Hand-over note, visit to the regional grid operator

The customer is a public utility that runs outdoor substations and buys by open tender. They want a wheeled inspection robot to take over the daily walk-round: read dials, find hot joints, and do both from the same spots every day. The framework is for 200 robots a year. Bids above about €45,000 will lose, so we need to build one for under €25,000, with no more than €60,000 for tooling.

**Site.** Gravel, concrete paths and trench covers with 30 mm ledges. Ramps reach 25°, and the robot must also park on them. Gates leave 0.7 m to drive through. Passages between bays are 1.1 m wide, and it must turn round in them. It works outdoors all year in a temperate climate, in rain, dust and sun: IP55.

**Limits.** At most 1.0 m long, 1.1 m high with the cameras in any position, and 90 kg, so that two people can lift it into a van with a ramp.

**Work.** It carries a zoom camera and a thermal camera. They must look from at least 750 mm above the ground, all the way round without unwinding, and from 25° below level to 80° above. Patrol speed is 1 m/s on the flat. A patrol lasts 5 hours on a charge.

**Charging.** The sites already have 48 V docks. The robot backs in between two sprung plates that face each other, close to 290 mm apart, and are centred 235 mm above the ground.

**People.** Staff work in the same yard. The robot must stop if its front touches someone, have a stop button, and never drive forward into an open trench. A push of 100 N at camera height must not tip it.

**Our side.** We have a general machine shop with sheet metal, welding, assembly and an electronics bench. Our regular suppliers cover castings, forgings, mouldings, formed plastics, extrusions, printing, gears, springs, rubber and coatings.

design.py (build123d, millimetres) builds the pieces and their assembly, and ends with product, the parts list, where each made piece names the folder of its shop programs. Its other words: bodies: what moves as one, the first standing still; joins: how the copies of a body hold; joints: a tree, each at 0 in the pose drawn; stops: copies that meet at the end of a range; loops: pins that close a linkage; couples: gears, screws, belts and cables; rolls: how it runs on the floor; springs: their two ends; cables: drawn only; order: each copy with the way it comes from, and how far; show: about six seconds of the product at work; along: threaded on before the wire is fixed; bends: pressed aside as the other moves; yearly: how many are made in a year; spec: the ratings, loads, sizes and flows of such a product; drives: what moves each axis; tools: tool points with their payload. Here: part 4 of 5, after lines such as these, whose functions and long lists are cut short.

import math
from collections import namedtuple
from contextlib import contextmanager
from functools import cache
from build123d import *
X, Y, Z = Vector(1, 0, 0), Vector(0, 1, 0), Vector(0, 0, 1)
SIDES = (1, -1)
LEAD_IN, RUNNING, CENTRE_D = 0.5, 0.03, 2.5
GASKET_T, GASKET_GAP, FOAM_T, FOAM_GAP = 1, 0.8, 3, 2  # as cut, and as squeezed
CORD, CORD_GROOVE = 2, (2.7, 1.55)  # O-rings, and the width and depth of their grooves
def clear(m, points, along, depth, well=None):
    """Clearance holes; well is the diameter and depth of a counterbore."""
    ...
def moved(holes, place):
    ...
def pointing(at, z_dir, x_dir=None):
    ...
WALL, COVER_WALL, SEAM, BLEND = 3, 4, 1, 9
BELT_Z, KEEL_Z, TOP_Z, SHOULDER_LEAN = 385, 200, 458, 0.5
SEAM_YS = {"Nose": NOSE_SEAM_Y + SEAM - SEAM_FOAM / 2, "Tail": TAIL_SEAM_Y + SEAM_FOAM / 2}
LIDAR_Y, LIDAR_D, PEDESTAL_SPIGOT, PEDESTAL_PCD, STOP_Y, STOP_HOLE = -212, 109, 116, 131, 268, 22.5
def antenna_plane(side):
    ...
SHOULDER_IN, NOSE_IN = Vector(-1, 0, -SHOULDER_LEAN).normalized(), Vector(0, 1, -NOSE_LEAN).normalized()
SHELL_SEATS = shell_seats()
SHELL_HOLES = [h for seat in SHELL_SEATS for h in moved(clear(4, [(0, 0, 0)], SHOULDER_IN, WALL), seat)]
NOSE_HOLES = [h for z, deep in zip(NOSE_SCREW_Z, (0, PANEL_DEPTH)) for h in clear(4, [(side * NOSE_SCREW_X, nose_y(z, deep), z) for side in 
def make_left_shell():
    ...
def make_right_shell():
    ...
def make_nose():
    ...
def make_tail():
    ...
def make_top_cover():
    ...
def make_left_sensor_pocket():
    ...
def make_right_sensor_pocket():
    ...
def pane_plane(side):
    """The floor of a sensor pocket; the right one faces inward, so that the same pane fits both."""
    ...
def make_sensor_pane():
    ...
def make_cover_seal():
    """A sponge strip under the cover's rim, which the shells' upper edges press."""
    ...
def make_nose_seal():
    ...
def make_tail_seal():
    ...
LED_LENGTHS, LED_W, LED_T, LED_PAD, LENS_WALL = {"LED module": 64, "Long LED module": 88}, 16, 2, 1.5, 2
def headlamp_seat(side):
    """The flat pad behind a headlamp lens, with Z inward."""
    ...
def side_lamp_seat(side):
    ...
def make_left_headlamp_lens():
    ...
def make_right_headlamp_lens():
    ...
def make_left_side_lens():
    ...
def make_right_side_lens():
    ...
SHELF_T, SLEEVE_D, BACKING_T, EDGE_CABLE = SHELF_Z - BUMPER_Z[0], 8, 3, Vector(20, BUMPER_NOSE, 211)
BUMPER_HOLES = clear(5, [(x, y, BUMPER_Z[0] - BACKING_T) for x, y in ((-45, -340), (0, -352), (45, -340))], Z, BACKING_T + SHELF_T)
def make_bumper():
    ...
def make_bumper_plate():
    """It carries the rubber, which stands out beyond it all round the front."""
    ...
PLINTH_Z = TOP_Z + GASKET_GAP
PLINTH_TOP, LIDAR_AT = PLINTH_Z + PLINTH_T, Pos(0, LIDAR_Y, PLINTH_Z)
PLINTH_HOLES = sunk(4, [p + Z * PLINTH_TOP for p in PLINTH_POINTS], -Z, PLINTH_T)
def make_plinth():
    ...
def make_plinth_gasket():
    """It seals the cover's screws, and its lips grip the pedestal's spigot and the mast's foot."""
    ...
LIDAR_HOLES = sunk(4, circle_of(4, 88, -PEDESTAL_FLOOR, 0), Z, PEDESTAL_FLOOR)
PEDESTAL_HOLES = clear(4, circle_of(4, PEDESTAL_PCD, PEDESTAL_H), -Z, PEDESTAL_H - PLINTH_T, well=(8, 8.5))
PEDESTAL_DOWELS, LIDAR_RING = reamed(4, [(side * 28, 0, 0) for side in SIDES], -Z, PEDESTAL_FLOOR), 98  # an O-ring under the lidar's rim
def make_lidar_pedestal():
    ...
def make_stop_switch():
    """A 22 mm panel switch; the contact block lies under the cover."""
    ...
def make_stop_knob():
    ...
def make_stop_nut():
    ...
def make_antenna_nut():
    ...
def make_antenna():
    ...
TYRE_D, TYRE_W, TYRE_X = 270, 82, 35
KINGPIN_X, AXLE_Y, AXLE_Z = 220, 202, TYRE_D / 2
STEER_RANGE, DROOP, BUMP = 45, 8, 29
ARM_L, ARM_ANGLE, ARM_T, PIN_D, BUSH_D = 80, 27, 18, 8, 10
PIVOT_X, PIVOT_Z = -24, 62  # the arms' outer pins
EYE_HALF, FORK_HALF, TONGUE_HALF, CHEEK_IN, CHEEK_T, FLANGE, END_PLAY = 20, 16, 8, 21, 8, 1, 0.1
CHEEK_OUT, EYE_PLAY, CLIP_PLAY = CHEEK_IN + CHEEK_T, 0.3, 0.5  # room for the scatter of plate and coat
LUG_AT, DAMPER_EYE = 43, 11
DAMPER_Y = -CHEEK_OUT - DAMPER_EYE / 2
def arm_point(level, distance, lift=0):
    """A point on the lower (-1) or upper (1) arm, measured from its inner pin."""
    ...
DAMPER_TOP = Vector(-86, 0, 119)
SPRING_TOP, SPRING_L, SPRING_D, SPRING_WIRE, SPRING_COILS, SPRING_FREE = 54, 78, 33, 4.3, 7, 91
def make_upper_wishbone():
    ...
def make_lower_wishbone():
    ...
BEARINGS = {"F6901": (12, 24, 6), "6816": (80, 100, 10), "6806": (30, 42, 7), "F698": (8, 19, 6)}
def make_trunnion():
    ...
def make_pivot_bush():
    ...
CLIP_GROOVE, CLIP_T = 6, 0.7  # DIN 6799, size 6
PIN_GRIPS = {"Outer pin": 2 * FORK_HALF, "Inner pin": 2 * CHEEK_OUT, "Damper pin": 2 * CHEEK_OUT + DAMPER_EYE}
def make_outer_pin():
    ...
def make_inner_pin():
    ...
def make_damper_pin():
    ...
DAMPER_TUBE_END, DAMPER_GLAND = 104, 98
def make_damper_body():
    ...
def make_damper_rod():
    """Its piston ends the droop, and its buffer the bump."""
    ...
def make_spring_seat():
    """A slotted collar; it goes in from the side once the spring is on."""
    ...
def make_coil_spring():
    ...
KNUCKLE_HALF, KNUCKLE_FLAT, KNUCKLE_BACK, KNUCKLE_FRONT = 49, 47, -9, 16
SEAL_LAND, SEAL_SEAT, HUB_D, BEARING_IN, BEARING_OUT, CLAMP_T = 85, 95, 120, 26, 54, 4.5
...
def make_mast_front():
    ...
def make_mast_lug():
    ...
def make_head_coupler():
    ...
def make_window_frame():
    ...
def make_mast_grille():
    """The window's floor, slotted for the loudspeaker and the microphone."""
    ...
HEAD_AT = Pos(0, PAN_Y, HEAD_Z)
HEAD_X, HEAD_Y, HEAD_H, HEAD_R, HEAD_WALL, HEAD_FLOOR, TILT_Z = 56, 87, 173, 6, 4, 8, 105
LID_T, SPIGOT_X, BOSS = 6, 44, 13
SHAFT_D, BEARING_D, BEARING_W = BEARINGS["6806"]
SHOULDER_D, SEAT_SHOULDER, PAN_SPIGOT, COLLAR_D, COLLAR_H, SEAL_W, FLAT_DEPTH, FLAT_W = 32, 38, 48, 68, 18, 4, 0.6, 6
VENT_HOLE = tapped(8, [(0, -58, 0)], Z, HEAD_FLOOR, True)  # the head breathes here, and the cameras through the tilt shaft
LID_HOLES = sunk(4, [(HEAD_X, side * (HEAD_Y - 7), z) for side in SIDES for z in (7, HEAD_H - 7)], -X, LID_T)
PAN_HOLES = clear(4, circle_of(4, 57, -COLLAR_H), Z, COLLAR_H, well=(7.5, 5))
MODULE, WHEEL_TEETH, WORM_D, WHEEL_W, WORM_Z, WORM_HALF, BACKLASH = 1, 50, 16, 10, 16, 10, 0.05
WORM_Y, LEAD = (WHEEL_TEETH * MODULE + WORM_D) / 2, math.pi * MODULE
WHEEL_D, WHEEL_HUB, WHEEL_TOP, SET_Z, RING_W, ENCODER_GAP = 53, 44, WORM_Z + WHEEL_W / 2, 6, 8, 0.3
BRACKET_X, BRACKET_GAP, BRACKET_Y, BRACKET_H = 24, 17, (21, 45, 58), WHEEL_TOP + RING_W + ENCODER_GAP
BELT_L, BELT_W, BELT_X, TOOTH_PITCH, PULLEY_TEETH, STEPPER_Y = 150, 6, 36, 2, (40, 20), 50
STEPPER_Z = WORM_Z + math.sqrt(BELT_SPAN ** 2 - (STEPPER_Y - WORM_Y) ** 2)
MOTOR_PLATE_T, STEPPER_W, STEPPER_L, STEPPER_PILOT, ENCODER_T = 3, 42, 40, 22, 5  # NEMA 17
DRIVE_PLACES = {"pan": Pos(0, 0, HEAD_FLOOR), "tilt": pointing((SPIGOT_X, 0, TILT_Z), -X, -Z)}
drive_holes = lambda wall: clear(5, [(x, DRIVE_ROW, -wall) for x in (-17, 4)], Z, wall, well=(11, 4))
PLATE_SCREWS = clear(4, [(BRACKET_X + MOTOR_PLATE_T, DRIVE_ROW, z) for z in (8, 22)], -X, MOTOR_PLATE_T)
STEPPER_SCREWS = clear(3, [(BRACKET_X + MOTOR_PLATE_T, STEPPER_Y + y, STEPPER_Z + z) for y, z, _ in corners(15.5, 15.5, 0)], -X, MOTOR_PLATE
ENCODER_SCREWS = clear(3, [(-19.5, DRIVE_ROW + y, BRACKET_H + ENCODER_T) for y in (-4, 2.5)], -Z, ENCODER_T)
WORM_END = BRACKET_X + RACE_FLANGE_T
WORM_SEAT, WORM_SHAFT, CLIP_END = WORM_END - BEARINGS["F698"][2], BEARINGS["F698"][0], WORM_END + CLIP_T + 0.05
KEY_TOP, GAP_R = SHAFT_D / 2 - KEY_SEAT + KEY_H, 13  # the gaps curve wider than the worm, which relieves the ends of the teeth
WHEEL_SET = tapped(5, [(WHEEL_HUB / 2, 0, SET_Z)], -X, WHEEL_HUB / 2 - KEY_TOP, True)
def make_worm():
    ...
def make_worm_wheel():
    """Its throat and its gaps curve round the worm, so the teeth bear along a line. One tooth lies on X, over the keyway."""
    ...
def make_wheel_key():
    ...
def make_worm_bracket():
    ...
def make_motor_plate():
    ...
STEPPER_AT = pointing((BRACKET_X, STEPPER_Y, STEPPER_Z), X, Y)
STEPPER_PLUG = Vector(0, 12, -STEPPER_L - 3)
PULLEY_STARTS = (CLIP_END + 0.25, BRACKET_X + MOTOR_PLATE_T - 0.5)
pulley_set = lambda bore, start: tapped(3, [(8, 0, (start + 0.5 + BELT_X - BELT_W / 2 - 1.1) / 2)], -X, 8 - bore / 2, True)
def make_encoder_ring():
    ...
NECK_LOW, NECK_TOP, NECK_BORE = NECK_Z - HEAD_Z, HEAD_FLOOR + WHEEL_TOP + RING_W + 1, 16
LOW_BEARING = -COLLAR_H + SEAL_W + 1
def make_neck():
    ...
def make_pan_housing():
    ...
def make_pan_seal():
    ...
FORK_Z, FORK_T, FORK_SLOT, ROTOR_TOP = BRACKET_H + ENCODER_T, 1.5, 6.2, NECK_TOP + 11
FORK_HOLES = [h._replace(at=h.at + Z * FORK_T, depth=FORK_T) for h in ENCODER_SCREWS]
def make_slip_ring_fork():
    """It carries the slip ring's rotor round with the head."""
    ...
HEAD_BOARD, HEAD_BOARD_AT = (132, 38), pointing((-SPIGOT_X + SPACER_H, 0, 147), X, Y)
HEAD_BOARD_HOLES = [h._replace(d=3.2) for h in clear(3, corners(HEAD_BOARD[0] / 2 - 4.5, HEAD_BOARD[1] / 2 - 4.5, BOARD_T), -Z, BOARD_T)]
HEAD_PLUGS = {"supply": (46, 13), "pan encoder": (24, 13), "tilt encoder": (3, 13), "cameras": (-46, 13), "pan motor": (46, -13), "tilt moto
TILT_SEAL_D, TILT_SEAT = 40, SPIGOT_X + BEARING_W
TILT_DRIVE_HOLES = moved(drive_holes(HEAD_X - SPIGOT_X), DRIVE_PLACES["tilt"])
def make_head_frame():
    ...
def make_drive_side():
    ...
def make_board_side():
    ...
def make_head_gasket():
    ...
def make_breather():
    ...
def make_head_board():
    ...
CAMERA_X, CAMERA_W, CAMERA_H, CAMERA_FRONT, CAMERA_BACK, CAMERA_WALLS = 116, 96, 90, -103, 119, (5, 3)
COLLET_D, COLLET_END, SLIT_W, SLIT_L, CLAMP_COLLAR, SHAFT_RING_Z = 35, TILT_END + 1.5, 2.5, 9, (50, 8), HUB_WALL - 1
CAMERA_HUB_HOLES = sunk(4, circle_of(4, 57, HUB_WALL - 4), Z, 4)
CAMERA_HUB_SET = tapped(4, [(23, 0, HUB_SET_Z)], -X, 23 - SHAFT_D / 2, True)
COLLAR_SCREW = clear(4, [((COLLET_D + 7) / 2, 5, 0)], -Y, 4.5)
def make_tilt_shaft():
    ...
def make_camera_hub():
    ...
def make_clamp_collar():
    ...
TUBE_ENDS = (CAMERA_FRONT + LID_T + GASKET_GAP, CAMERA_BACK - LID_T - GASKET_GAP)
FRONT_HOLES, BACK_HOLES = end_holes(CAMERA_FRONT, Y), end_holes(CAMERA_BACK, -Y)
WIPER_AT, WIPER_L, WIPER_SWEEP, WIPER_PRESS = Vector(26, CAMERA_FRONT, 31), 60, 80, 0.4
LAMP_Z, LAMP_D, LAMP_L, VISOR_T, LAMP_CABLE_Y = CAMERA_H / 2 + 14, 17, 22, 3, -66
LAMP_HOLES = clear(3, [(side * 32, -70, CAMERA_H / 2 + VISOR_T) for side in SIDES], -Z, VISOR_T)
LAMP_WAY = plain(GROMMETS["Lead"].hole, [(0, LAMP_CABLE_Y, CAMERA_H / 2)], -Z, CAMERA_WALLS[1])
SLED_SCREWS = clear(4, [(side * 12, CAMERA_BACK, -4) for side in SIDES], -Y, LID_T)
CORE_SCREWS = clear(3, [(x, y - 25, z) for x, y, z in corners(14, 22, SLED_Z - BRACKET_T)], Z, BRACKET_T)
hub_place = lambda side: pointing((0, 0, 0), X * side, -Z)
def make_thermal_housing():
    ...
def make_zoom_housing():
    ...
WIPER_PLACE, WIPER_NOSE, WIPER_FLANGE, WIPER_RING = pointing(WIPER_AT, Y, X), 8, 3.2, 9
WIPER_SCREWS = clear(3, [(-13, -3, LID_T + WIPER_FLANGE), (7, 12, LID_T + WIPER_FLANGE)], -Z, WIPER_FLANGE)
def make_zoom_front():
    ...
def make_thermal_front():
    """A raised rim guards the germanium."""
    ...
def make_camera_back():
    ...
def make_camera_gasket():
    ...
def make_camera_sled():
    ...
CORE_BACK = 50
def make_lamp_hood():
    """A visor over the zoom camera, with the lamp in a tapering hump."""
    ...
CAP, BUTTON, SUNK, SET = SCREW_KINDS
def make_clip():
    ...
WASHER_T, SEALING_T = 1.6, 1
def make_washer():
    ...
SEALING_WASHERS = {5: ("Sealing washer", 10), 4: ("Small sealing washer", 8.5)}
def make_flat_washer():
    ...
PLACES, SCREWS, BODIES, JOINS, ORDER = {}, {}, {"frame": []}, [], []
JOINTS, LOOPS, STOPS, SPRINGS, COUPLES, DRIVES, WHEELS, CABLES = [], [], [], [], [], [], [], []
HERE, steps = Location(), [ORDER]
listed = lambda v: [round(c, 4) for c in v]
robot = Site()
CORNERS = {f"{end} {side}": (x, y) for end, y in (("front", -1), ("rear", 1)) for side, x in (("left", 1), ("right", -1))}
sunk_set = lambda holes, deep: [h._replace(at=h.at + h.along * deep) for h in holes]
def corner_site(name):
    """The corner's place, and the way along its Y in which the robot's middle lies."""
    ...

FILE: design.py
def fit_steering(name):
    (x, y), (corner, hand) = CORNERS[name], corner_site(name)
    motor = robot.sub(Pos(x * STEER_MOTOR_X, y * STEER_MOTOR_Y, FLOOR_TOP) * Rot(0, 0, 90 * y))
    pinion, rack = motor.sub(body=f"{name} pinion"), corner.sub(Pos(INNER_BALL.X, hand * ROD_Y, RACK_LOW + RACK / 2 - AXLE_Z), f"{name} rack")
    motor.step(unit := [motor.copy("Steering gearmotor"), pinion.copy("Steering output")], Z, 30)
    motor.screws(SUNK, 16, STEER_HOLES)
    motor.joint(pinion.body, "frame", pinion.body, (0, 0, 0), Z)
    rack.joint(rack.body, "frame", rack.body, (STEER_MOTOR_X - RACK_X, 0, 0), X, "slide")
    DRIVES.append({"joint": f"{name} steering", "by": unit, "rated": 13, "peak": 20, "speed": 90})  # at full lock, where the linkage gives least
    return pinion, rack, hand


def fit_racks(end, names):
    gears = [fit_steering(name) for name in names]
    end.put("Rack liner", HERE, -Z, 22)
    stops = []
    for pinion, rack, hand in gears:
        wheel = pinion.put("Steering pinion", Pos(0, 0, RACK_LOW - FLOOR_TOP), -Z, RACK + 2)
        with rack.group(rack.body, -Z, RACK + 2):
            bar = rack.put("Steering rack", Rot(90 - 90 * hand, 0, 0))
            rack.dowels(RACK_STOP_D, RACK_STOP_L, stop_seat(hand), bar)
        stops.append(rack.last(f"Dowel {RACK_STOP_D}x{RACK_STOP_L}"))
        COUPLES.append({"follows": pinion.body, "drive": rack.body, "ratio": hand * math.degrees(1 / PINION_R), "between": [wheel, bar]})
    housing = end.put("Rack housing", HERE, -Z, 26)
    end.dowels(5, 32, HOUSING_DOWELS, "Floor plate-1", FLOOR_TOP - TUB_LOW - 32.5)
    end.put("Flat washer", [pointing(h.at, -Z) for h in HOUSING_SCREWS], -Z, 3)
    end.screws(CAP, 35, sunk_set(HOUSING_SCREWS, -SEALING_T))
    STOPS.extend({"joint": f"{name} steering", "at": way * STEER_RANGE, "between": [stop, housing]} for name, stop in zip(names, stops) for way in SIDES)


def fit_tub():
    floor, ends = robot.put("Floor plate"), (robot, robot.sub(HALF_TURN))
    for end, names in zip(ends, (list(CORNERS)[:2], list(CORNERS)[2:])):
        fit_racks(end, names)
    robot.put("Battery guide", GUIDE_PLACES, Z, 10)
    robot.screws(CAP, 14, [h for place in GUIDE_PLACES for h in moved(GUIDE_HOLES, place)])
    for name, side in zip(("left side", "right side"), ends):
        with side.group(name, X, 60):
            wall = side.put("Side plate")
            side.dowels(DOWEL_D, DOWEL_L, CHEEK_DOWELS, wall)
            side.put("Pivot cheek", [Pos(0, y, 0) for y in CHEEK_YS], X, 10)
            side.screws(CAP, 16, SIDE_TO_CHEEK)
            side.put("Side rail", HERE, X, 10)
            side.screws(CAP, 20, SIDE_TO_RAIL)
        side.dowels(DOWEL_D, DOWEL_L, SIDE_DOWELS, floor)
        side.screws(SUNK, 16, SIDE_TO_FLOOR)
    for piece, end in zip(("End plate", "Rear plate"), ends):
        end.put(piece, HERE, -Y, END_T + 2)
        end.dowels(DOWEL_D, DOWEL_L, END_DOWELS, floor, END_T - PLATE_T)
        end.screws(SUNK, 20, END_TO_FLOOR + [h for h in both_ways(SIDE_TO_END) if h.at.Y < 0])


def fit_pin(site, piece, at, hand, start):
    """A pin goes in from the robot's end, and a clip holds it."""
    site.put(piece, pointing(at + Y * (hand * start), Y * hand), Y * -hand, PIN_GRIPS[piece] + 5)
    site.put("Clip", pointing(at + Y * (hand * (start + PIN_GRIPS[piece] + CLIP_PLAY)), Y * hand, -X), X, 10)


def fit_bushes(site, owner, x, half):
    for way in SIDES:
        site.put("Pivot bush", pointing((x, way * half, 0), Y * way), Y * way, 9, (owner, "press"))


def fit_hub(axle, name, hand):
    wheel = axle.sub(body=f"{name} wheel")
    knuckle = axle.put("Knuckle")
    axle.step(unit := [axle.copy("Drive gearmotor", Rot(0, 0, 90 - 90 * hand)), wheel.copy("Drive output")], -Z, 85)
    with wheel.group(f"{name} seal", Z, 56):
        wheel.put("Hub seal", Pos(0, 0, RETAINER_BACK + 1.5), Z, 8, (wheel.put("Seal retainer"), "press"))
    rings = [axle.bearing("Hub", Pos(0, 0, BEARING_IN), wheel.body, knuckle, None, 48)[1]]
    axle.put("Bearing spacer", HERE, Z, 38)
    wheel.put("Outer spacer", HERE, Z, 38)
    rings.append(axle.bearing("Hub", Pos(0, 0, BEARING_OUT - HUB_BEARING_W), wheel.body, knuckle, None, 30)[1])
    axle.put("Bearing clamp", HERE, Z, 20)
    axle.screws(SUNK, 16, MOTOR_HOLES)
    hub = wheel.put("Hub", HERE, Z, 50)
    JOINS.extend([outer, hub, "press"] for outer in rings)
    wheel.screws(SUNK, 16, RETAINER_HOLES)
    # The brake's 30 Nm hold the robot on 30 degrees, but can't lock a loaded wheel and pitch it over.
    DRIVES.append({"joint": f"{name} wheel", "by": unit, "rated": 28, "peak": 45, "speed": 500, "brake": True})


def fit_corner(name):
    corner, hand = corner_site(name)
    levels, knuckle = {-1: "lower", 1: "upper"}, corner.sub(body=f"{name} knuckle")
    arms = {level: corner.sub(body=f"{name} {word} arm") for level, word in levels.items()}
    for level, word in levels.items():
        arm = arms[level].sub(Pos(arm_point(level, 0)) * Rot(0, ARM_ANGLE, 0) * Rot(90 - 90 * hand, 0, 0))
        with corner.group(arm.body, X, 24):
            fit_bushes(arm, arm.put(f"{word.title()} wishbone"), 0, EYE_HALF - EYE_PLAY)
        fit_pin(corner, "Inner pin", arm_point(level, 0), hand, -CHEEK_OUT)
    with corner.group(knuckle.body, X, 40):
        fit_hub(knuckle.sub(Plane.YZ.location), name, hand)
        for level, word in levels.items():
            end = knuckle.sub(Rot(90 - 90 * level, 0, 0))
            block = end.sub(Pos(0, 0, PIVOT_Z), f"{name} {word} trunnion")
            kingpin = end.put("Kingpin", Pos(0, 0, KNUCKLE_FLAT), Z, 16)
            with end.group(block.body, Z, 20):
                fit_bushes(block, trunnion := block.put("Trunnion"), PIVOT_X, TONGUE_HALF - END_PLAY)
                for way in SIDES:
                    end.bearing("Kingpin", Pos(0, 0, PIVOT_Z) * pointing(Z * (way * (ARM_T / 2 - BEARINGS["F6901"][2])), Z * way), block.body, kingpin, trunnion, 8)
            end.put("Washer", Pos(0, 0, PIVOT_Z + ARM_T / 2), Z, 5)
            end.screws(BUTTON, 40, clear(8, [(0, 0, PIVOT_Z + ARM_T / 2 + WASHER_T)], -Z, 0))
    for level in levels:
        fit_pin(arms[level], "Outer pin", arm_point(level, ARM_L), hand, -FORK_HALF)
    top, foot = (p + Y * (hand * DAMPER_Y) for p in (DAMPER_TOP, arm_point(-1, LUG_AT)))
    damper = corner.sub(pointing(top, foot - top, Y.cross(foot - top)), f"{name} damper")
    rod = damper.sub(body=f"{name} damper rod")
    with corner.group(damper.body, Y * -hand, 30):
        damper.step(ends := [damper.copy("Damper body"), rod.copy("Damper rod")])
        spring = damper.sub(body="frame").put("Coil spring", Pos(0, 0, SPRING_TOP), Z, 125)
        rod.put("Spring seat", HERE, -X, 25)
    fit_pin(corner, "Damper pin", DAMPER_TOP, hand, -CHEEK_OUT - DAMPER_EYE)
    fit_pin(arms[-1], "Inner pin", arm_point(-1, LUG_AT), hand, -CHEEK_OUT - DAMPER_EYE)
    outer, inner = (Vector(p.X, hand * p.Y, p.Z) for p in (OUTER_BALL, INNER_BALL))
    link = corner.sub(body=f"{name} track rod")
    corner.step([link.copy("Track rod", pointing(outer, Z, Vector((inner - outer).X, (inner - outer).Y))), knuckle.copy("Ball stud", Pos(outer)),
                 corner.sub(body=f"{name} rack").copy("Ball stud", Pos(inner))], -Z, 10)

    # Rack, upper arm, trunnions, damper and track rod have no range of their own: they swing as the loops lead them, never all round
    corner.joint(f"{name} suspension", "frame", arms[-1].body, arm_point(-1, 0), -Y, range=[-DROOP, BUMP])
    corner.joint(arms[1].body, "frame", arms[1].body, arm_point(1, 0), -Y)
    corner.joint(f"{name} lower trunnion", arms[-1].body, f"{name} lower trunnion", arm_point(-1, ARM_L), Y)
    corner.joint(f"{name} steering", f"{name} lower trunnion", knuckle.body, (0, 0, -PIVOT_Z), Z, range=[-STEER_RANGE, STEER_RANGE],
                 after={f"{name} suspension": 0})  # it steers at any height of the wheel
    corner.joint(f"{name} upper trunnion", knuckle.body, f"{name} upper trunnion", (0, 0, PIVOT_Z), Z)
    robot.joint(f"{name} wheel", knuckle.body, f"{name} wheel", corner.at((TYRE_X, 0, 0)), X)
    corner.joint(damper.body, "frame", damper.body, top, Y)
    damper.joint(rod.body, damper.body, rod.body, (0, 0, DAMPER_GLAND), Z, "slide")
    corner.joint(link.body, knuckle.body, link.body, outer, Z, "ball")
    LOOPS.extend([{"between": [arms[1].body, f"{name} upper trunnion"], "at": corner.at(arm_point(1, ARM_L)), "axis": listed(Y)},
                  {"between": [rod.body, arms[-1].body], "at": corner.at(foot), "axis": listed(Y)},
                  {"between": [link.body, f"{name} rack"], "type": "ball", "at": corner.at(inner), "axis": listed(Z)}])
    STOPS.extend({"joint": f"{name} suspension", "at": lift, "between": ends} for lift in (-DROOP, BUMP))
    SPRINGS.append({"copy": spring, "from": [damper.body, damper.at((0, 0, SPRING_TOP))], "to": [rod.body, damper.at((0, 0, SPRING_TOP + SPRING_L))]})


def fit_wheel(name):
    corner, _ = corner_site(name)
    wheel = corner.sub(Plane.YZ.location, f"{name} wheel")
    with wheel.group(wheel.body, Z, 85):
        tyre = wheel.put("Tyre", Pos(0, 0, TYRE_X) * Rot(0, 90 - 90 * CORNERS[name][0], 0), -Z, TYRE_W + 2, (wheel.put("Rim"), "glue"))
    wheel.screws(CAP, 12, WHEEL_HOLES)
    WHEELS.append([wheel.body, tyre])


def fit_board(site, piece, holes):
    site.put("Board spacer", [Pos(h.at.X, h.at.Y, -SPACER_H) for h in holes], Z, 8)
    site.put(piece, HERE, Z, 10)
    site.screws(CAP, 12, holes)


def fit_deck():
    with robot.group("deck", Z, 20):
        deck = robot.put("Deck plate")
        for size, ways in DECK_WAYS.items():
            robot.grommets(size, ways, deck)
        robot.put("Deck seal", HERE, -Z, 10, (deck, "glue"))
        robot.put("Pillar", [Pos(x, y, DECK_TOP) for x, y in PILLAR_POINTS], Z, 10)
        robot.screws(SUNK, 16, DECK_TO_PILLAR)
        for name, places in HANGERS.items():
            robot.put(name, places, -Z, 12)
            robot.screws(CAP, 12, [h for place in places for h in moved(HANGER_HOLES, place)])
    robot.screws(SUNK, 12, both_ways(DECK_TO_SIDE))
    robot.put("Shell bracket", SHELL_SEATS, Z, 10)
    robot.screws(CAP, 10, [h for seat in SHELL_SEATS for h in moved(BRACKET_SCREWS, seat)])
    for name in UNITS:
        robot.put(name, unit_places(name), Z, 30)
        robot.screws(CAP, 8, [h for place in unit_places(name) for h in moved(unit_holes(name), place)])
    robot.put("Cable lug", BOND_AT, Z, 8)
    robot.screws(CAP, 8, BOND_HOLES)
    fit_board(robot.sub(CONTROL_AT), "Control board", CONTROL_HOLES)
    lid = robot.sub(BOARD_LID_AT)
    lid.put("Board gasket", Pos(0, 0, -(FOAM_T + FOAM_GAP) / 2), Z, 15)
    with lid.group("board lid", Z, 15):
        lid.grommets("Lid", BOARD_LID_WAYS, lid.put("Board lid"))
    lid.screws(CAP, 10, BOARD_LID_HOLES)
    for place in CLIP_PLACES:
        robot.put("Harness clip", place, Z, 60, (f"Pillar-{PILLAR_POINTS.index(tuple(place.position)[:2]) + 1}", "clamp"))
    robot.put("Nose carrier", NOSE_CARRIER_AT, -Y, 60)
    robot.screws(CAP, 14, NOSE_CARRIER_SCREWS)


def fit_battery():
    for side, place in zip(SIDES, REAR_CARRIER_PLACES):
        with robot.group(f"charging contact {side:+}", Y, 20):
            robot.put("Rear carrier", place)
            contact = robot.sub(contact_place(side))
            contact.put("Contact bush", HERE, Z, 5)
            contact.put("Charging contact", HERE, Z, 14)
            inside = contact.sub(INSIDE_CONTACT)
            inside.put("Contact bush", HERE, Z, 8)
            inside.put("Contact washer", Pos(0, 0, BUSH_FLANGE), Z, 5)
            inside.put("Cable lug", Pos(0, 0, LUG_SEAT), Z, 5)
            inside.screws(CAP, 12, clear(6, [(0, 0, LUG_SEAT + 1)], -Z, 0))
    robot.screws(CAP, 14, REAR_CARRIER_SCREWS)
    robot.put("Battery", HERE, Y, BATTERY_SIZE[1] + 150)
    robot.screws(CAP, 12, BATTERY_HOLES)


def fit_top():
    robot.put("Spine plate", HERE, Z, 10)
    robot.screws(SUNK, 20, SPINE_TO_PILLAR)
    with robot.group("top cover", Z, 50):
        robot.put("Cover seal", HERE, -Z, 10, (robot.put("Top cover"), "glue"))
        for side in SIDES:
            seat = robot.sub(antenna_plane(side).location)
            seat.put("Antenna", HERE, Z, 15)
            seat.put("Antenna nut", Pos(0, 0, -COVER_WALL - 3), -Z, 10)
        stop = robot.sub(Pos(0, STOP_Y, TOP_Z))
        stop.step([stop.copy("Stop switch"), stop.copy("Stop knob")], Z, 50)
        stop.put("Stop nut", Pos(0, 0, -COVER_WALL - 5), -Z, 46)
    robot.put("Plinth gasket", HERE, Z, 10)
    robot.put("Plinth", HERE, Z, 10)
    robot.screws(SUNK, 16, PLINTH_HOLES)
    with robot.group("column", Z, 12):
        column = robot.put("Mast column", HERE, Z, 10, (robot.put("Mast foot"), "weld"))  # TIG fillets
        robot.put("Mast cap", HERE, Z, 10, (column, "weld"))
    robot.dowels(5, DOWEL_L, FOOT_DOWELS, "Spine plate-1")
    robot.screws(CAP, 16, FOOT_HOLES)
    for size, way in zip(("Mast", "Speaker"), risers(FOOT_TOP)):
        robot.grommets(size, [way], "Mast foot-1")
    robot.put("Head coupler", HERE, Y, 10)
    robot.screws(CAP, 25, COUPLER_HOLES)


def fit_worm_drive(site, axis):
    """Bracket, worm, stepper and belt; it slides along its seat into mesh."""
    on_x = lambda y, z, x=0: pointing((x, y, z), X, Y)
    with site.group(f"{axis} drive", [Y * 6.2, X * 90] if axis == "pan" else Y, 12):
        bracket = site.put("Worm bracket")
        site.put("Encoder head", HERE, Z, 8)
        if axis == "pan":
            site.put("Slip ring fork", HERE, Z, 8)
        site.screws(CAP, 12, FORK_HOLES if axis == "pan" else ENCODER_SCREWS)
        worm, rotor = site.sub(on_x(WORM_Y, WORM_Z), f"{axis} worm"), site.sub(on_x(STEPPER_Y, STEPPER_Z), f"{axis} motor")
        shaft = worm.put("Worm", HERE, Z, 56)
        for way in SIDES:
            worm.bearing("Worm", pointing(Z * (way * WORM_SEAT), Z * way), site.body, shaft, bracket, 24)
        worm.put("Clip", [Pos(0, 0, z) for z in (-WORM_END - CLIP_T, WORM_END)], -X, 10)
        with site.group(rotor.body, X, 70):
            site.put("Motor plate")
            site.step(motor := [site.copy("Stepper", STEPPER_AT), rotor.copy("Stepper shaft", Pos(0, 0, BRACKET_X))], -X, 20)
            site.screws(BUTTON, 6, STEPPER_SCREWS)
        site.screws(BUTTON, 10, PLATE_SCREWS)
        pulleys = []
        for hub, piece, bore, start, length in ((worm, "Worm pulley", WORM_SHAFT, PULLEY_STARTS[0], 4), (rotor, "Motor pulley", 5, PULLEY_STARTS[1], 5)):
            pulleys.append((hub := hub.sub(Rot(0, 0, 180))).put(piece, HERE, Z, 16))
            hub.screws(SET, length, sunk_set(pulley_set(bore, start), 8 - bore / 2 - length))
        belt = site.put("Belt", pointing((BELT_X, WORM_Y, WORM_Z), X, Vector(0, STEPPER_Y - WORM_Y, STEPPER_Z - WORM_Z)), in_place="threaded")  # it slides on with its pulleys
    worm.joint(worm.body, site.body, worm.body, (0, 0, 0), Z)
    rotor.joint(rotor.body, site.body, rotor.body, (0, 0, BRACKET_X), Z)
    COUPLES.extend([{"follows": worm.body, "drive": axis, "ratio": WORM_RATIO[axis], "between": [shaft, site.last("Worm wheel")]},
                    {"follows": rotor.body, "drive": worm.body, "between": pulleys[::-1], "belt": belt}])
    DRIVES.append({"joint": axis, "by": motor, "rated": 6, "peak": 12, "speed": 60 if axis == "pan" else 30})


WORM_RATIO = {"pan": -WHEEL_TEETH, "tilt": WHEEL_TEETH}


def fit_camera(head, side):
    kind = "thermal" if side > 0 else "zoom"
    camera, hub = head.sub(Pos(side * CAMERA_X, 0, TILT_Z), "cameras"), head.sub(Pos(0, 0, TILT_Z) * hub_place(side), "cameras")
    hub.o_ring(26, Pos(0, 0, SHAFT_RING_Z), Z, 16)
    collar = camera.sub(pointing(X * (side * (COLLET_END - CLAMP_COLLAR[1] / 2 - CAMERA_X)), X, -Z))
    with camera.group(f"{kind} housing", X * side, 26):
        housing = camera.put(f"{kind.title()} housing")
        if side < 0:
            camera.grommets("Lead", LAMP_WAY, housing)
        collet = hub.put("Camera hub", HERE, -Z, 16)
        hub.screws(SUNK, 10, CAMERA_HUB_HOLES)
        camera.put("Clamp collar", camera.place.inverse() * collar.place, [X * (side * 10), Y * 150], 0, (collet, "clamp"))
    hub.screws(SET, 8, sunk_set(CAMERA_HUB_SET, 23 - SHAFT_D / 2 + FLAT_DEPTH - 8))
    collar.screws(CAP, 16, COLLAR_SCREW)
    # The leads already hang out of the shaft; core and front are plugged on their loops before they close the housing.
    for way, y in zip((-1, 1), TUBE_ENDS):
        camera.put("Camera gasket", Pos(0, y + way * GASKET_GAP / 2, 0), Y * way, 5)
    with camera.group(f"{kind} core", Y, 215):
        camera.put("Camera sled", ALONG_Y)
        camera.put(f"{kind.title()} camera", HERE, Z, 10)
        camera.screws(CAP, 8, CORE_SCREWS)
        camera.put("Camera back", HERE, Y, 10)
        seal_screws(camera, 12, SLED_SCREWS)
    with camera.group(f"{kind} front", -Y, 45):
        camera.put(f"{kind.title()} window", pointing(Y * CAMERA_FRONT, Y), -Y, 6, (camera.put(f"{kind.title()} front"), "glue"))
        if side < 0:
            wiper = camera.sub(WIPER_PLACE)
            blade = wiper.sub(body="wiper")
            wiper.o_ring(WIPER_RING, Pos(0, 0, LID_T + CORD_GROOVE[1] / 2), Z, 5)
            wiper.step(unit := [wiper.copy("Wiper gearmotor"), blade.copy("Wiper shaft")], Z, 16)
            wiper.screws(CAP, 6, WIPER_SCREWS)
            blade.step(arm := [blade.copy("Wiper arm"), blade.copy("Wiper blade")], -Z, 8)
            JOINS.append([arm[0], unit[1], "press"])
            wiper.joint("wiper", "cameras", "wiper", (0, 0, 0), -Z, range=[0, WIPER_SWEEP])
            DRIVES.append({"joint": "wiper", "by": unit, "rated": 0.2, "peak": 0.4, "speed": 120})
    camera.screws(BUTTON, 14, FRONT_HOLES + BACK_HOLES)
    if side < 0:
        hood = camera.put("Lamp hood", HERE, Z, 10)
        camera.screws(BUTTON, 6, LAMP_HOLES)
        camera.put("Fill lamp", pointing((0, CAMERA_FRONT, LAMP_Z), Y), -Y, LAMP_L + 2, (hood, "glue"))


def fit_head_side(side, piece, tilt):
    lid = side.put(piece)
    side.put("Tilt seal", pointing((HEAD_X, 0, TILT_Z), -X), X, 6, (lid, "press"))
    side.sub(body=tilt).bearing("Head", pointing((TILT_SEAT, 0, TILT_Z), -X), side.body, None, lid, 9)  # the shaft slides in, so that a side comes off by hand
    side.put("Head gasket", Pos(HEAD_X - LID_T - (GASKET_T + GASKET_GAP) / 2, 0, 0), -X, 9)


def seal_screws(site, length, holes):
    site.put(SEALING_WASHERS[holes[0].m][0], [pointing(h.at + h.along * (h.well[1] if h.well else 0), -h.along) for h in holes], -holes[0].along, 6)
    site.screws(BUTTON, length, sunk_set(holes, -SEALING_T))

def fit_head():
    head, neck = robot.sub(HEAD_AT, "head"), robot.sub(HEAD_AT)
    set_screw = sunk_set(WHEEL_SET, WHEEL_HUB / 2 - KEY_TOP - 5)
    with head.group("head", Z, 10):
        head.put("Head frame")
        head.put("Breather", Pos(VENT_HOLE[0].at), -Z, HEAD_FLOOR + 2)
        with head.group("pan bearings", -Z, 10):
            housing = head.put("Pan housing")
            neck.bearing("Head", Pos(0, 0, LOW_BEARING), "head", "Neck-1", housing, -14)
            head.put("Pan seal", Pos(0, 0, -COLLAR_H), -Z, 6, (housing, "press"))
        head.screws(CAP, 20, PAN_HOLES)  # with flange sealant, as under the camera hubs
        # A tube backs the lower inner ring while the neck is pressed in; the upper bearing follows, drawn on by both rings with a bolt through the neck.
        stem = neck.put("Neck", HERE, -Z, 56)
        neck.bearing("Head", Pos(0, 0, HEAD_FLOOR - BEARING_W), "head", stem, housing, NECK_TOP + 1, X * 80)
        pan = neck.sub(DRIVE_PLACES["pan"])
        pan.put("Wheel key", HERE, X, 60)
        pan.put("Worm wheel", HERE, [Z * 33, X * 80])
        pan.screws(SET, 5, set_screw)
        pan.put("Encoder ring", HERE, [Z * 12, X * 80], 0, (stem, "glue"))
        neck.step(unit := [neck.copy("Slip ring"), head.copy("Slip ring rotor")], [Z * 36, X * 70])
        JOINS.append([unit[0], stem, "glue"])
        fit_worm_drive(head.sub(DRIVE_PLACES["pan"]), "pan")
        seal_screws(head, 12, moved(drive_holes(HEAD_FLOOR), DRIVE_PLACES["pan"]))
        with head.group("tilt side", X, 140):
            fit_head_side(head, "Drive side", "cameras")
            tilt = head.sub(DRIVE_PLACES["tilt"], "cameras")
            with tilt.group("tilt shaft", Z, 38):
                shaft = head.sub(body="cameras").put("Tilt shaft", Pos(0, 0, TILT_Z) * hub_place(1))
                tilt.put("Encoder ring", HERE, -Z, 68, (shaft, "glue"))
                tilt.put("Wheel key", HERE, X, 6)
                tilt.put("Worm wheel", HERE, -Z, 60)
                tilt.screws(SET, 5, set_screw)
            fit_worm_drive(head.sub(DRIVE_PLACES["tilt"]), "tilt")
            seal_screws(head, 16, TILT_DRIVE_HOLES)
        with head.group("board side", -X, 70):  # its leads are plugged while it stands this far off
            fit_head_side(head.sub(HALF_TURN), "Board side", "cameras")
            fit_board(head.sub(HEAD_BOARD_AT), "Head board", HEAD_BOARD_HOLES)
        head.screws(SUNK, 20, both_ways(LID_HOLES))
        for side in SIDES:
            fit_camera(head, side)
    robot.screws(CAP, 20, NECK_HOLES)
    head.joint("pan", "frame", "head", (0, 0, 0), Z)
    head.joint("tilt", "head", "cameras", (0, 0, TILT_Z), -X, range=[-30, 90])


def fit_lamp(lens, module, shell, seat, way):
    robot.put(module, seat.location, seat.z_dir, 5, (robot.put(lens, HERE, way, 16, (shell, "glue")), "glue"))


def screw_shell(length, holes):
    for hole in holes:
        robot.put("Shell washer", pointing(hole.at, -hole.along), -hole.along, 4)
    robot.screws(BUTTON, length, sunk_set(holes, -GASKET_GAP))


def fit_skin():
    robot.put("Standoff", [pointing(h.at, Y) for h in STANDOFF_THREADS], Y, 8)
    with robot.group("mast cover", [Y * 185, Z * 32, Y * 30]):
        back = robot.put("Mast back", ALONG_Y)
        for side, word in zip(SIDES, ("Left", "Right")):  # TIG tacks, from inside
            flank = robot.put(f"{word} mast flank", HERE, X * side, 10, (back, "weld"))
            robot.put("Mast lug", [pointing(h.at + h.along * MAST_SHEET, h.along, X) for h in MAST_FRONT_HOLES if h.at.X * side > 0], X * -side, 10, (flank, "weld"))
    robot.screws(BUTTON, 10, MAST_REAR_HOLES)
    face = robot.sub(MAST_FACE.location)
    with robot.group("mast front", -Y, 160):
        frame = face.put("Window frame", HERE, -Z, 8, (robot.put("Mast front", ALONG_Y), "glue"))
        grille = face.put("Mast grille", HERE, -Z, 8, (frame, "glue"))
        for piece, y in (("Loudspeaker", SPEAKER_AT), ("Microphone", MICROPHONE_AT)):
            face.put(piece, Pos(0, y, GRILLE_BACK), -Z, 5, (grille, "glue"))
    robot.screws(BUTTON, 10, MAST_FRONT_HOLES)
    lidar = robot.sub(LIDAR_AT)
    lidar.dowels(DOWEL_D, 12, PEDESTAL_DOWELS, "Spine plate-1", LEAD_IN)
    with lidar.group("lidar", Z, 12):
        lidar.put("Lidar pedestal")
        lidar.o_ring(LIDAR_RING, Pos(0, 0, -CORD_GROOVE[1] / 2), Z, 16)
        lidar.step([lidar.copy("Lidar"), lidar.copy("Lidar window")], Z, 22)
        lidar.screws(SUNK, 12, LIDAR_HOLES)
    lidar.screws(CAP, 16, PEDESTAL_HOLES)
    for side, word in zip(SIDES, ("Left", "Right")):
        with robot.group(f"{word.lower()} shell", X * side, 60):
            fit_lamp(f"{word} side lens", "Long LED module", shell := robot.put(f"{word} shell"), side_lamp_seat(side), X * -side)
            for end, y in SEAM_YS.items():
                robot.put(f"{end} seal", Pos(0, y, 0) * Rot(0, 0, 90 - 90 * side), Y * math.copysign(1, y), 5, (shell, "glue"))
    robot.put("Tail", HERE, Y, 130)
    screw_shell(8, SHELL_HOLES)
    with robot.group("nose", -Y, 130):
        shell = robot.put("Nose")
        for side, word in zip(SIDES, ("Left", "Right")):
            fit_lamp(f"{word} headlamp lens", "LED module", shell, headlamp_seat(side), Y)
            robot.put("Sensor pane", pane_plane(side).location, -Y, 40, (robot.put(f"{word} sensor pocket", HERE, Y, 16, (shell, "glue")), "glue"))
        robot.put("Nose spacer", [pointing(h.at + h.along * WALL, h.along) for h in NOSE_HOLES[:2]], NOSE_IN, 8, (shell, "glue"))
    screw_shell(16, NOSE_HOLES[:2])
    screw_shell(10, NOSE_HOLES[2:])
    with robot.group("bumper", -Z, 60):
        rubber = robot.put("Bumper")
        robot.put("Safety edge", HERE, -Y, 10, (rubber, "glue"))
        robot.put("Bumper sleeve", [Pos(h.at + Z * BACKING_T) for h in BUMPER_HOLES], -Z, SHELF_T + 2)
        robot.put("Bumper plate", HERE, -Z, 10, (rubber, "glue"))
    robot.screws(CAP, 20, BUMPER_HOLES)


fit_tub()
for corner_name in CORNERS:
    fit_corner(corner_name)
fit_deck()
fit_top()
fit_head()
fit_battery()
fit_skin()
for corner_name in CORNERS:
    fit_wheel(corner_name)


# ---------------------------------------------------------------- Cables
# Each has all its cores, the return among them, and ends in a keyed plug that is drawn as its socket only
Stop = namedtuple("Stop", "body at")
POWER, LOW_VOLTS, DATA, BUS, SAFETY = "orange rubber", "black rubber", "blue rubber", "purple rubber", "yellow rubber"
BEND_RADIUS = 3.4  # in diameters


def on(site, *points):
    return [Stop(site.body, Vector(site.at(p))) for p in points]


def cable(d, finish, *route, loop=()):
    """A cable by its corners, which are rounded; a bare point lies on the frame. It may go on in a free loop, given by sites, points and directions."""
    stops = [p if isinstance(p, Stop) else Stop("frame", Vector(p)) for p in route]
    ways = [(b.at - a.at).normalized() for a, b in zip(stops, stops[1:])]
    through = [(stops[0].body, stops[0].at, ways[0])]
    for stop, before, after in zip(stops[1:], ways, ways[1:]):
        back = BEND_RADIUS * d * math.tan(math.radians(before.get_angle(after) / 2))
        through += [(stop.body, stop.at - before * back, before), (stop.body, stop.at + after * back, after)][:1 + (back > 0.1)]
    through += [(stops[-1].body, stops[-1].at, ways[-1]), *((site.body, site.at(at), site.way(way)) for site, at, way in loop)]
    CABLES.append({"d": d, "finish": finish, "through": [[body, listed(at), listed(way)] for body, at, way in through]})


def socket(name, number, copy=0):
    return (unit_places(name)[copy] * Pos(unit_sockets(name)[number])).position


def plug(name):
    return (CONTROL_AT * Pos(*CONTROL_PLUGS[name], BOARD_T)).position


def arch(start, end, height, *via):
    """Up from one socket, across at the harness's height, and down to the other."""
    start, end = Vector(start), Vector(end)
    return [start, *(Vector(x, y, height) for x, y in ((start.X, start.Y), *via, (end.X, end.Y))), end]


DRIVERS = dict(zip(("rear left", "front left", "rear right", "front right"), range(4)))
driver = lambda name, number: socket("Servo driver", number, DRIVERS[name])


def clipped(start, end, side, place, *pillars):
    """An arch toward the tail that takes a place in the clips on one side, at the front pillar (0), the middle one (1) or both."""
    x, ys = side * (PILLAR_POINTS[0][0] - LANES[place % 2]), [PILLAR_POINTS[k][1] for k in pillars]
    return arch(start, end, TIERS[place // 2], (x, min(ys) - 18), (x, max(ys) + 18))


def bores(size, at):
    """Where a grommet's cables pass a level plate."""
    return sorted(((pointing(at, -Z) * Pos(p)).position for p in grommet_ways(size)), key=lambda p: round(p.X, 3))


def wire_supply():
    """The 40 A run is a pair of single cores of 6 mm2, the drivers' feeds are 2 x 1.5 mm2, the converters' 2 x 1 mm2, and the charging leads 2.5 mm2."""
    outlet, switch = BATTERY_SOCKETS["power"], socket("Main switch", 1)
    for k, (side, finish) in enumerate(zip(SIDES, ("red rubber", LOW_VOLTS))):
        riser, along, across = bores("Riser", BATTERY_RISER)[1 - k], X * (5 * side), Y * (5 * side)
        cable(5.5, finish, outlet + along, outlet + along + Y * 22, *arch(riser + Z * outlet.Z, switch + across, 400 - 6 * side))
        cable(5.5, finish, *arch(socket("Main switch", 0) + across, socket("Fuse block", 4) + along, 400 + 4 * side))
        cable(5.5, finish, *arch(socket("Fuse block", 2) + along, socket("Contactor", 2) + along, 412 + 4 * side))
        cable(5.5, finish, *arch(socket("Contactor", 0) + along, socket("Distributor", 2) + across, 426 + 4 * side, (-10, 150)))
        lug, riser = robot.sub(contact_place(side) * INSIDE_CONTACT * Pos(0, 0, LUG_SEAT + 2.5)), Vector(side * CHARGE_RISER[0], CHARGE_RISER[1])
        cable(4.5, finish, *on(lug, (21, 0, 0), (math.sqrt(2) * (TUB_Y + CONTACT_REACH - riser.Y), 0, 0)),
              *arch(riser + Z * DECK_Z, socket("Fuse block", 3) + X * (3 * side), 382 + 4 * side, *[(-132, 330)] * (side > 0))[1:])
    cable(6.5, POWER, *clipped(socket("Converter 24 V", 1), socket("Fuse block", 1), -1, 6, 1))
    cable(6.5, POWER, *clipped(socket("Converter 12 V", 1), socket("Fuse block", 0), -1, 4, 1))
    ground = socket("Converter 12 V", 1) + Y * 6
    cable(3, "green rubber", *on(robot.sub(BOND_AT), (21, 0, 2.5), (40, 0, 2.5), (40, 0, 54)), ground + Z * 17, ground)
    cable(5, LOW_VOLTS, *clipped(socket("Converter 24 V", 0), plug("supply"), -1, 1, 1))
    cable(4, LOW_VOLTS, *clipped(socket("Converter 24 V", 2), socket("Safety relay", 0), 1, 7, 1))
    cable(4, LOW_VOLTS, *clipped(socket("Computer", 0), socket("Converter 12 V", 0), -1, 2, 0))
    cable(4, LOW_VOLTS, *arch(socket("Ethernet switch", 1), socket("Converter 12 V", 2), 381))
    cable(4, LOW_VOLTS, *clipped(socket("Converter 12 V", 3), socket("Radio", 1), 1, 5, 1))


def wire_corner(name):
    """A wheel's cable hangs in a wide loop round the upper wishbone, between the deck's grommet and the motor's gland; it is made for steady flexing."""
    (x, y), (corner, hand) = CORNERS[name], corner_site(name)
    cable(7.5, POWER, *arch(socket("Distributor", 2 + x * (1 + (y > 0))), driver(name, 2), 392 + 26 * (y < 0)))
    cable(8, LOW_VOLTS, *arch(driver(name, 3), (x * STEER_MOTOR_X, y * STEER_MOTOR_Y, FLOOR_TOP + STEER_H + 6), 386))
    way, top = WHEEL_WAY_X - KINGPIN_X, DECK_Z - AXLE_Z
    loop = [(corner, (way + 6, hand * 50, top - 54), Y * hand), (corner, (way + 22, hand * 108, 60), -Z), (corner.sub(body=f"{name} knuckle"), (OUTLET.Z, hand * (OUTLET.X + 8), 0), Y * -hand)]
    cable(8, LOW_VOLTS, *arch(driver(name, 4), (x * WHEEL_WAY_X, y * AXLE_Y, DECK_Z - 4), 394), loop=loop + [(loop[-1][0], (OUTLET.Z, hand * OUTLET.X, 0), Y * -hand)])


def wire_signals():
    chain = ["rear right", "rear left", "front left", "front right"]
    cable(5, BUS, *arch(driver(chain[0], 1), plug("bus"), 378, (-86, 140)))
    for a, b, ends in zip(chain, chain[1:], ((0, 1), (0, 0), (1, 0))):
        cable(5, BUS, *arch(driver(a, ends[0]), driver(b, ends[1]), 375))
    cable(5, BUS, *arch(driver(chain[-1], 1), socket("Inertial unit", 0), 377))
    cable(5, BUS, *arch(socket("Computer", 2), socket("Inertial unit", 1), 392, (14, -220)))
    cable(5, BUS, BATTERY_SOCKETS["bus"], BATTERY_SOCKETS["bus"] + Y * 22, *arch(bores("Riser", BATTERY_RISER)[2] + Z * BATTERY_SOCKETS["bus"].Z, plug("battery"), 376))
    cable(5, DATA, *arch(socket("Computer", 1), socket("Ethernet switch", 0), 397))
    cable(5, DATA, *clipped(socket("Ethernet switch", 4), socket("Radio", 2), 1, 3, 0, 1))
    cable(5, DATA, socket("Ethernet switch", 2), socket("Ethernet switch", 2) + Z * 30, (0, LIDAR_Y, 420), (0, LIDAR_Y, PLINTH_Z - 6))
    for side, number in zip(SIDES, (3, 0)):
        seat = robot.sub(antenna_plane(side).location)
        cable(3, LOW_VOLTS, *arch(socket("Radio", number), (side * 100, 292), 418)[:3], *on(seat, (0, 0, -34), (0, 0, -12)))
    relay = lambda number: socket("Safety relay", number)
    cable(4, SAFETY, *arch(relay(4), (46, 292), 408)[:3], (26, 292, 380), (0, STOP_Y, 380), (0, STOP_Y, TOP_Z - 48))
    cable(4.5, SAFETY, EDGE_CABLE, EDGE_CABLE + Y * 114, *clipped((*EDGE_RISER, EDGE_CABLE.Z), relay(1), 1, 6, 0, 1))
    cable(3, SAFETY, *arch(relay(2), socket("Contactor", 1), 404))
    cable(5, SAFETY, *arch(relay(3), plug("safety"), 422))
    start = lambda place: place.position + Vector(0, 2, DECK_T + 3)
    left, right = map(start, HANGERS["Drop sensor"])
    cable(5, LOW_VOLTS, *clipped(left, plug("left drop"), 1, 0, 0, 1))
    cable(5, LOW_VOLTS, *clipped(right, plug("right drop"), -1, 0, 0, 1))
    cable(5, LOW_VOLTS, *arch(start(HANGERS["Climate probe"][0]), plug("climate"), 368, (40, 300)))
    lamps = [on(robot.sub(seat.location), (0, 0, LED_T), (0, 0, 24)) for seat in (side_lamp_seat(-1), headlamp_seat(-1), headlamp_seat(1), side_lamp_seat(1))]
    beside = lambda lamp, by: [stop._replace(at=stop.at + Z * by) for stop in lamp]
    cable(5, LOW_VOLTS, *arch(plug("lamps"), (-66, 150), 384, (-60, 200))[:4], (-150, 110, 402), *beside(lamps[0], -1.5)[::-1])
    for a, b in zip(lamps, lamps[1:]):
        cable(3, LOW_VOLTS, *beside(a, 1.5), *beside(b, -1.5)[::-1])


def wire_mast():
    face = robot.sub(MAST_FACE.location)
    speaker = on(face, (-2, SPEAKER_AT - 15, GRILLE_BACK - 12.5), (-2, SPEAKER_AT - 45, GRILLE_BACK - 12.5))
    microphone = on(face, (2, MICROPHONE_AT, GRILLE_BACK - 12), (2, MICROPHONE_AT, GRILLE_BACK - 24))
    for bore, number, end in zip(bores("Speaker", SPEAKER_RISER), (3, 4), (speaker, microphone)):
        cable(2.5, LOW_VOLTS, *arch(socket("Computer", number), bore + Z * 490, 422 + 2 * number), *end[::-1])
    for bore, start, finish in zip(bores("Mast", HEAD_RISER), (plug("head"), socket("Ethernet switch", 3)), (LOW_VOLTS, DATA)):
        cable(5, finish, *arch(start, bore + Z * (COUPLER_Z - COUPLER[2] / 2), 421))
        side = math.copysign(2.6, bore.X)
        cable(5, finish, bore + Z * (COUPLER_Z + COUPLER[2] / 2), bore + Z * 630, (side, PAN_Y, 668), (side, PAN_Y, HEAD_Z + NECK_TOP - 34))


def wire_head():
    """The board's leads are long enough to be plugged with its side drawn off, and the cameras' leads loop behind the cores."""
    head, tilting = robot.sub(HEAD_AT, "head"), robot.sub(HEAD_AT * Pos(0, 0, TILT_Z), "cameras")
    to_board = lambda name, shift=0, rise=18: on(head.sub(HEAD_BOARD_AT * Pos(*HEAD_PLUGS[name]) * Pos(shift, 0, 0)), (0, 0, rise), (0, 0, BOARD_T))
    cable(4, LOW_VOLTS, *on(head, (0, 0, ROTOR_TOP), (0, 0, 66), (-26, 16, 80), (-26, 30, 104), (0, 66, 118), (20, 66, 146)), *to_board("supply", rise=50))
    motor, encoder = (STEPPER_AT * Pos(STEPPER_PLUG)).position, Vector(-BRACKET_X, 39, BRACKET_H + ENCODER_T / 2)
    loops = {"pan": ([(-31, 62, 96), (24, 62, 104)], [(-36, 38, 96), (0, 36, 112), (24, 36, 134)]), "tilt": ([(14, -68, 152)], [])}
    for axis, ways in loops.items():
        drive = head.sub(DRIVE_PLACES[axis])
        for part, start, way in zip(("motor", "encoder"), (motor, encoder), ways):
            cable(2.5, LOW_VOLTS, *on(drive, start, start - X * 12), *on(head, *way), *to_board(f"{axis} {part}", rise=66))
    zoom, thermal = (tilting.sub(Pos(side * CAMERA_X, 0, 0)) for side in (-1, 1))
    lane, roof = CAMERA_X - COLLET_END - 6, HEAD_H - HEAD_WALL - 3
    to_core = lambda camera, side, y, z, plug_x: on(camera, (-side * lane, y, z), (-side * lane, 102, 3 * z), (side * plug_x, 102, 8 + z), (side * plug_x, CORE_BACK + 6, 8 + z))
    from_board = lambda k: [*to_board("cameras", 3.2 * k - 5, 37 - 3.4 * k)[::-1], *on(head, (0.6 - 3.4 * k, -10, roof), (0.6 - 3.4 * k, 30, roof))]
    from_ring = on(head, (3, 0, ROTOR_TOP), (3, 0, 66), (11, 23, 86), (11, 23, roof))
    leads = [(LOW_VOLTS, from_board(3), -4.4, 1.5, 0, to_core(zoom, -1, 1.5, 0, 0)),
             (LOW_VOLTS, from_board(2), -2.6, -1, 3.5, on(zoom, (lane, -1, 3.5), (lane, 44, 12), (lane, 44, 36), (WIPER_AT.X, -30, WIPER_AT.Z), (WIPER_AT.X, CAMERA_FRONT + LID_T + 38, WIPER_AT.Z))),
             (LOW_VOLTS, from_board(1), 0, -3.6, 0, on(zoom, (lane, -3.6, 0), (lane, -20, 29), (0, -44, 31), (0, LAMP_CABLE_Y, 31), (0, LAMP_CABLE_Y, LAMP_Z), (0, CAMERA_FRONT + LAMP_L, LAMP_Z))),
             (LOW_VOLTS, from_board(0), 2.6, -1, 3.5, to_core(thermal, 1, -1, 3.5, -5)),
             (DATA, from_ring, 4.4, 1.5, 0, to_core(thermal, 1, 1.5, 0, 0))]
    for finish, start, x, y, z, end in leads:  # each lies in a loop behind the tilt shaft's window
        across = min(start[-1].at.X, 6)
        cable(3, finish, *start, *on(head, (across, 54, roof), (across, 54, TILT_Z + 34)), *on(tilting, (x, y, 34), (x, y, z)), *end)
    cable(3, DATA, *to_core(zoom, -1, 3, -3.4, 5)[::-1], *to_core(thermal, 1, 3, -3.4, 5))


# Supply rails
#   48 V: battery, 24 Ah -> main switch -> fuse block, 40 A -> contactor -> distributor, 4 x 15 A -> four servo drivers, which draw 9 A each at most;
#         charged at 12 A through the tail contacts, which a diode keeps dead otherwise
#   24 V: converter, 6 A -> safety relay 0.3 A, control board 0.5 A, and through it and the slip ring the head board, 1 A
#   24 V for motors: from the control board through a contact of the safety relay, and on through the slip ring to the stepper drivers and the wiper's bridge, 1.5 A
#   12 V: converter, 8 A -> computer 3 A, Ethernet switch with lidar 1 A, radio 0.5 A; in the head a 12 V converter on the head board feeds cameras and lamp, 1 A
# Loads and inputs
#   wheel motor with brake and encoder, steering motor with encoder: the corner's servo driver, by a hybrid cable each (3 x 1 mm2 and signal pairs), through a grommet in the deck
#   servo drivers, inertial unit, control board, head board, and the battery's gauge (charge, current, temperature): the computer's CAN bus; lidar and radio: the Ethernet switch
#   cameras: the Ethernet switch, up the mast and through the slip ring to the thermal camera, whose second port serves the zoom camera
#   stop switch and safety edge: the safety relay. At once it cuts the head's motors and drops the RUN core of the bus cable, on which the drivers brake on a ramp: 0.25 g on the flat,
#     falling to 0.05 g down 30 degrees, where the speed is held to 0.25 m/s. After 0.6 s it drops the contactor, and the wheels' brakes close on a standing robot.
#     While only the edge is pressed, a rearm pulse gives 3 s of RUN, in which the robot backs off at a crawl
#   drop sensors, climate probe, headlamps and side lamps: the control board; loudspeaker and microphone: the computer
#   pan and tilt steppers, their encoders, wiper and fill lamp: the head board; the cables of cameras, wiper and lamp run through the hollow tilt shaft
wire_supply()
for corner_name in CORNERS:
    wire_corner(corner_name)
wire_signals()
wire_mast()
wire_head()


def copies(name, piece):
    return [place * piece for place in PLACES[name]]


if __name__ == "__main__":
    assembly = Compound(children=[
        *copies("Floor plate", make_floor_plate()),  # Floor plate
        *copies("Rack liner", make_rack_liner()),  # Rack liner
        *copies("Steering pinion", make_steering_pinion()),  # Steering pinion
        *copies("Steering rack", make_steering_rack()),  # Steering rack
        *copies("Rack housing", make_rack_housing()),  # Rack housing
        *copies("Battery guide", make_battery_guide()),  # Battery guide
        *copies("Side plate", make_side_plate()),  # Side plate
        *copies("Pivot cheek", make_pivot_cheek()),  # Pivot cheek
        *copies("Side rail", make_side_rail()),  # Side rail
        *copies("End plate", make_end_plate()),  # End plate
        *copies("Rear plate", make_rear_plate()),  # Rear plate
        *copies("Lower wishbone", make_lower_wishbone()),  # Lower wishbone
        *copies("Inner pin", make_inner_pin()),  # Inner pin
        *copies("Upper wishbone", make_upper_wishbone()),  # Upper wishbone
        *copies("Knuckle", make_knuckle()),  # Knuckle
        *copies("Seal retainer", make_seal_retainer()),  # Seal retainer
        *copies("Bearing spacer", make_bearing_spacer()),  # Bearing spacer
        *copies("Outer spacer", make_outer_spacer()),  # Outer spacer
        *copies("Bearing clamp", make_bearing_clamp()),  # Bearing clamp
        *copies("Hub", make_hub()),  # Hub
        *copies("Kingpin", make_kingpin()),  # Kingpin
        *copies("Trunnion", make_trunnion()),  # Trunnion
        *copies("Outer pin", make_outer_pin()),  # Outer pin
        *copies("Coil spring", make_coil_spring()),  # Coil spring
        *copies("Damper pin", make_damper_pin()),  # Damper pin
        *copies("Deck plate", make_deck_plate()),  # Deck plate
        *copies("Pillar", make_pillar()),  # Pillar
        *copies("Shell bracket", make_shell_bracket()),  # Shell bracket
        *copies("Control board", make_control_board()),  # Control board
        *copies("Board gasket", make_board_gasket()),  # Board gasket
        *copies("Board lid", make_board_lid()),  # Board lid
        *copies("Nose carrier", make_nose_carrier()),  # Nose carrier
        *copies("Spine plate", make_spine_plate()),  # Spine plate
        *copies("Top cover", make_top_cover()),  # Top cover
        *copies("Plinth", make_plinth()),  # Plinth
        *copies("Plinth gasket", make_plinth_gasket()),  # Plinth gasket
        *copies("Mast foot", make_mast_foot()),  # Mast foot
        *copies("Mast column", make_mast_column()),  # Mast column
        *copies("Mast cap", make_mast_cap()),  # Mast cap
        *copies("Head frame", make_head_frame()),  # Head frame
        *copies("Pan housing", make_pan_housing()),  # Pan housing
        *copies("Neck", make_neck()),  # Neck
        *copies("Worm wheel", make_worm_wheel()),  # Worm wheel
        *copies("Worm bracket", make_worm_bracket()),  # Worm bracket
        *copies("Slip ring fork", make_slip_ring_fork()),  # Slip ring fork
        *copies("Worm", make_worm()),  # Worm
        *copies("Motor plate", make_motor_plate()),  # Motor plate
        *copies("Drive side", make_drive_side()),  # Drive side
        *copies("Head gasket", make_head_gasket()),  # Head gasket
        *copies("Tilt shaft", make_tilt_shaft()),  # Tilt shaft
        *copies("Board side", make_board_side()),  # Board side
        *copies("Head board", make_head_board()),  # Head board
        *copies("Thermal housing", make_thermal_housing()),  # Thermal housing
        *copies("Camera hub", make_camera_hub()),  # Camera hub
        *copies("Camera gasket", make_camera_gasket()),  # Camera gasket
        *copies("Camera sled", make_camera_sled()),  # Camera sled
        *copies("Camera back", make_camera_back()),  # Camera back
        *copies("Thermal front", make_thermal_front()),  # Thermal front
        *copies("Zoom housing", make_zoom_housing()),  # Zoom housing
        *copies("Zoom front", make_zoom_front()),  # Zoom front
        *copies("Lamp hood", make_lamp_hood()),  # Lamp hood
        *copies("Rear carrier", make_rear_carrier()),  # Rear carrier
        *copies("Contact bush", make_contact_bush()),  # Contact bush
        *copies("Charging contact", make_charging_contact()),  # Charging contact
        *copies("Mast back", make_mast_back()),  # Mast back
        *copies("Left mast flank", make_left_mast_flank()),  # Left mast flank
        *copies("Mast lug", make_mast_lug()),  # Mast lug
        *copies("Right mast flank", make_right_mast_flank()),  # Right mast flank
        *copies("Mast front", make_mast_front()),  # Mast front
        *copies("Window frame", make_window_frame()),  # Window frame
        *copies("Mast grille", make_mast_grille()),  # Mast grille
        *copies("Lidar pedestal", make_lidar_pedestal()),  # Lidar pedestal
        *copies("Left shell", make_left_shell()),  # Left shell
        *copies("Left side lens", make_left_side_lens()),  # Left side lens
        *copies("Right shell", make_right_shell()),  # Right shell
        *copies("Right side lens", make_right_side_lens()),  # Right side lens
        *copies("Tail", make_tail()),  # Tail
        *copies("Nose", make_nose()),  # Nose
        *copies("Left headlamp lens", make_left_headlamp_lens()),  # Left headlamp lens
        *copies("Left sensor pocket", make_left_sensor_pocket()),  # Left sensor pocket
        *copies("Right headlamp lens", make_right_headlamp_lens()),  # Right headlamp lens
        *copies("Right sensor pocket", make_right_sensor_pocket()),  # Right sensor pocket
        *copies("Sensor pane", make_sensor_pane()),  # Sensor pane
        *copies("Bumper", make_bumper()),  # Bumper
        *copies("Bumper plate", make_bumper_plate()),  # Bumper plate
        *copies("Rim", make_rim()),  # Rim
        *copies("Steering gearmotor", make_steering_gearmotor()),  # Steering gearmotor
        *copies("Steering output", make_steering_output()),  # Steering output
        *copies("Pivot bush", make_pivot_bush()),  # Pivot bush
        *copies("Clip", make_clip()),  # Clip
        *copies("Drive gearmotor", make_drive_gearmotor()),  # Drive gearmotor
        *copies("Drive output", make_drive_output()),  # Drive output
        *copies("Hub seal", make_hub_seal()),  # Hub seal
        *copies("Hub bearing inner", make_bearing_ring("6816", outer=False)),  # Hub bearing inner
        *copies("Hub bearing outer", make_bearing_ring("6816", outer=True)),  # Hub bearing outer
        *copies("Kingpin bearing inner", make_bearing_ring("F6901", outer=False)),  # Kingpin bearing inner
        *copies("Kingpin bearing outer", make_bearing_ring("F6901", outer=True)),  # Kingpin bearing outer
        *copies("Washer", make_washer()),  # Washer
        *copies("Flat washer", make_flat_washer()),  # Flat washer
        *copies("Damper body", make_damper_body()),  # Damper body
        *copies("Damper rod", make_damper_rod()),  # Damper rod
        *copies("Spring seat", make_spring_seat()),  # Spring seat
        *copies("Track rod", make_track_rod()),  # Track rod
        *copies("Ball stud", make_ball_stud()),  # Ball stud
        *copies("Riser grommet", make_grommet("Riser")),  # Riser grommet
        *copies("Deck grommet", make_grommet("Deck")),  # Deck grommet
        *copies("Motor grommet", make_grommet("Motor")),  # Motor grommet
        *copies("Lid grommet", make_grommet("Lid")),  # Lid grommet
        *copies("Speaker grommet", make_grommet("Speaker")),  # Speaker grommet
        *copies("Deck seal", make_deck_seal()),  # Deck seal
        *copies("Cover seal", make_cover_seal()),  # Cover seal
        *copies("Nose seal", make_nose_seal()),  # Nose seal
        *copies("Tail seal", make_tail_seal()),  # Tail seal
        *copies("Harness clip", make_harness_clip()),  # Harness clip
        *copies("Drop sensor", make_drop_sensor()),  # Drop sensor
        *copies("Climate probe", make_climate_probe()),  # Climate probe
        *copies("Computer", make_computer()),  # Computer
        *copies("Ethernet switch", make_ethernet_switch()),  # Ethernet switch
        *copies("Inertial unit", make_inertial_unit()),  # Inertial unit
        *copies("Servo driver", make_servo_driver()),  # Servo driver
        *copies("Converter 24 V", make_converter_24_v()),  # Converter 24 V
        *copies("Converter 12 V", make_converter_12_v()),  # Converter 12 V
        *copies("Fuse block", make_fuse_block()),  # Fuse block
        *copies("Contactor", make_contactor()),  # Contactor
        *copies("Distributor", make_distributor()),  # Distributor
        *copies("Safety relay", make_safety_relay()),  # Safety relay
        *copies("Radio", make_radio()),  # Radio
        *copies("Main switch", make_main_switch()),  # Main switch
        *copies("Cable lug", make_cable_lug()),  # Cable lug
        *copies("Contact washer", make_contact_washer()),  # Contact washer
        *copies("Board spacer", make_board_spacer()),  # Board spacer
        *copies("Lead grommet", make_grommet("Lead")),  # Lead grommet
        *copies("Antenna", make_antenna()),  # Antenna
        *copies("Antenna nut", make_antenna_nut()),  # Antenna nut
        *copies("Stop switch", make_stop_switch()),  # Stop switch

        *copies("Stop knob", make_stop_knob()),  # Stop knob
        *copies("Stop nut", make_stop_nut()),  # Stop nut
        *copies("Mast grommet", make_grommet("Mast")),  # Mast grommet
        *copies("Head coupler", make_head_coupler()),  # Head coupler
        *copies("Breather", make_breather()),  # Breather
        *copies("Wheel key", make_wheel_key()),  # Wheel key
        *copies("Clamp collar", make_clamp_collar()),  # Clamp collar
        *copies("Head bearing inner", make_bearing_ring("6806", outer=False)),  # Head bearing inner
        *copies("Head bearing outer", make_bearing_ring("6806", outer=True)),  # Head bearing outer
        *copies("Pan seal", make_pan_seal()),  # Pan seal
        *copies("Encoder ring", make_encoder_ring()),  # Encoder ring
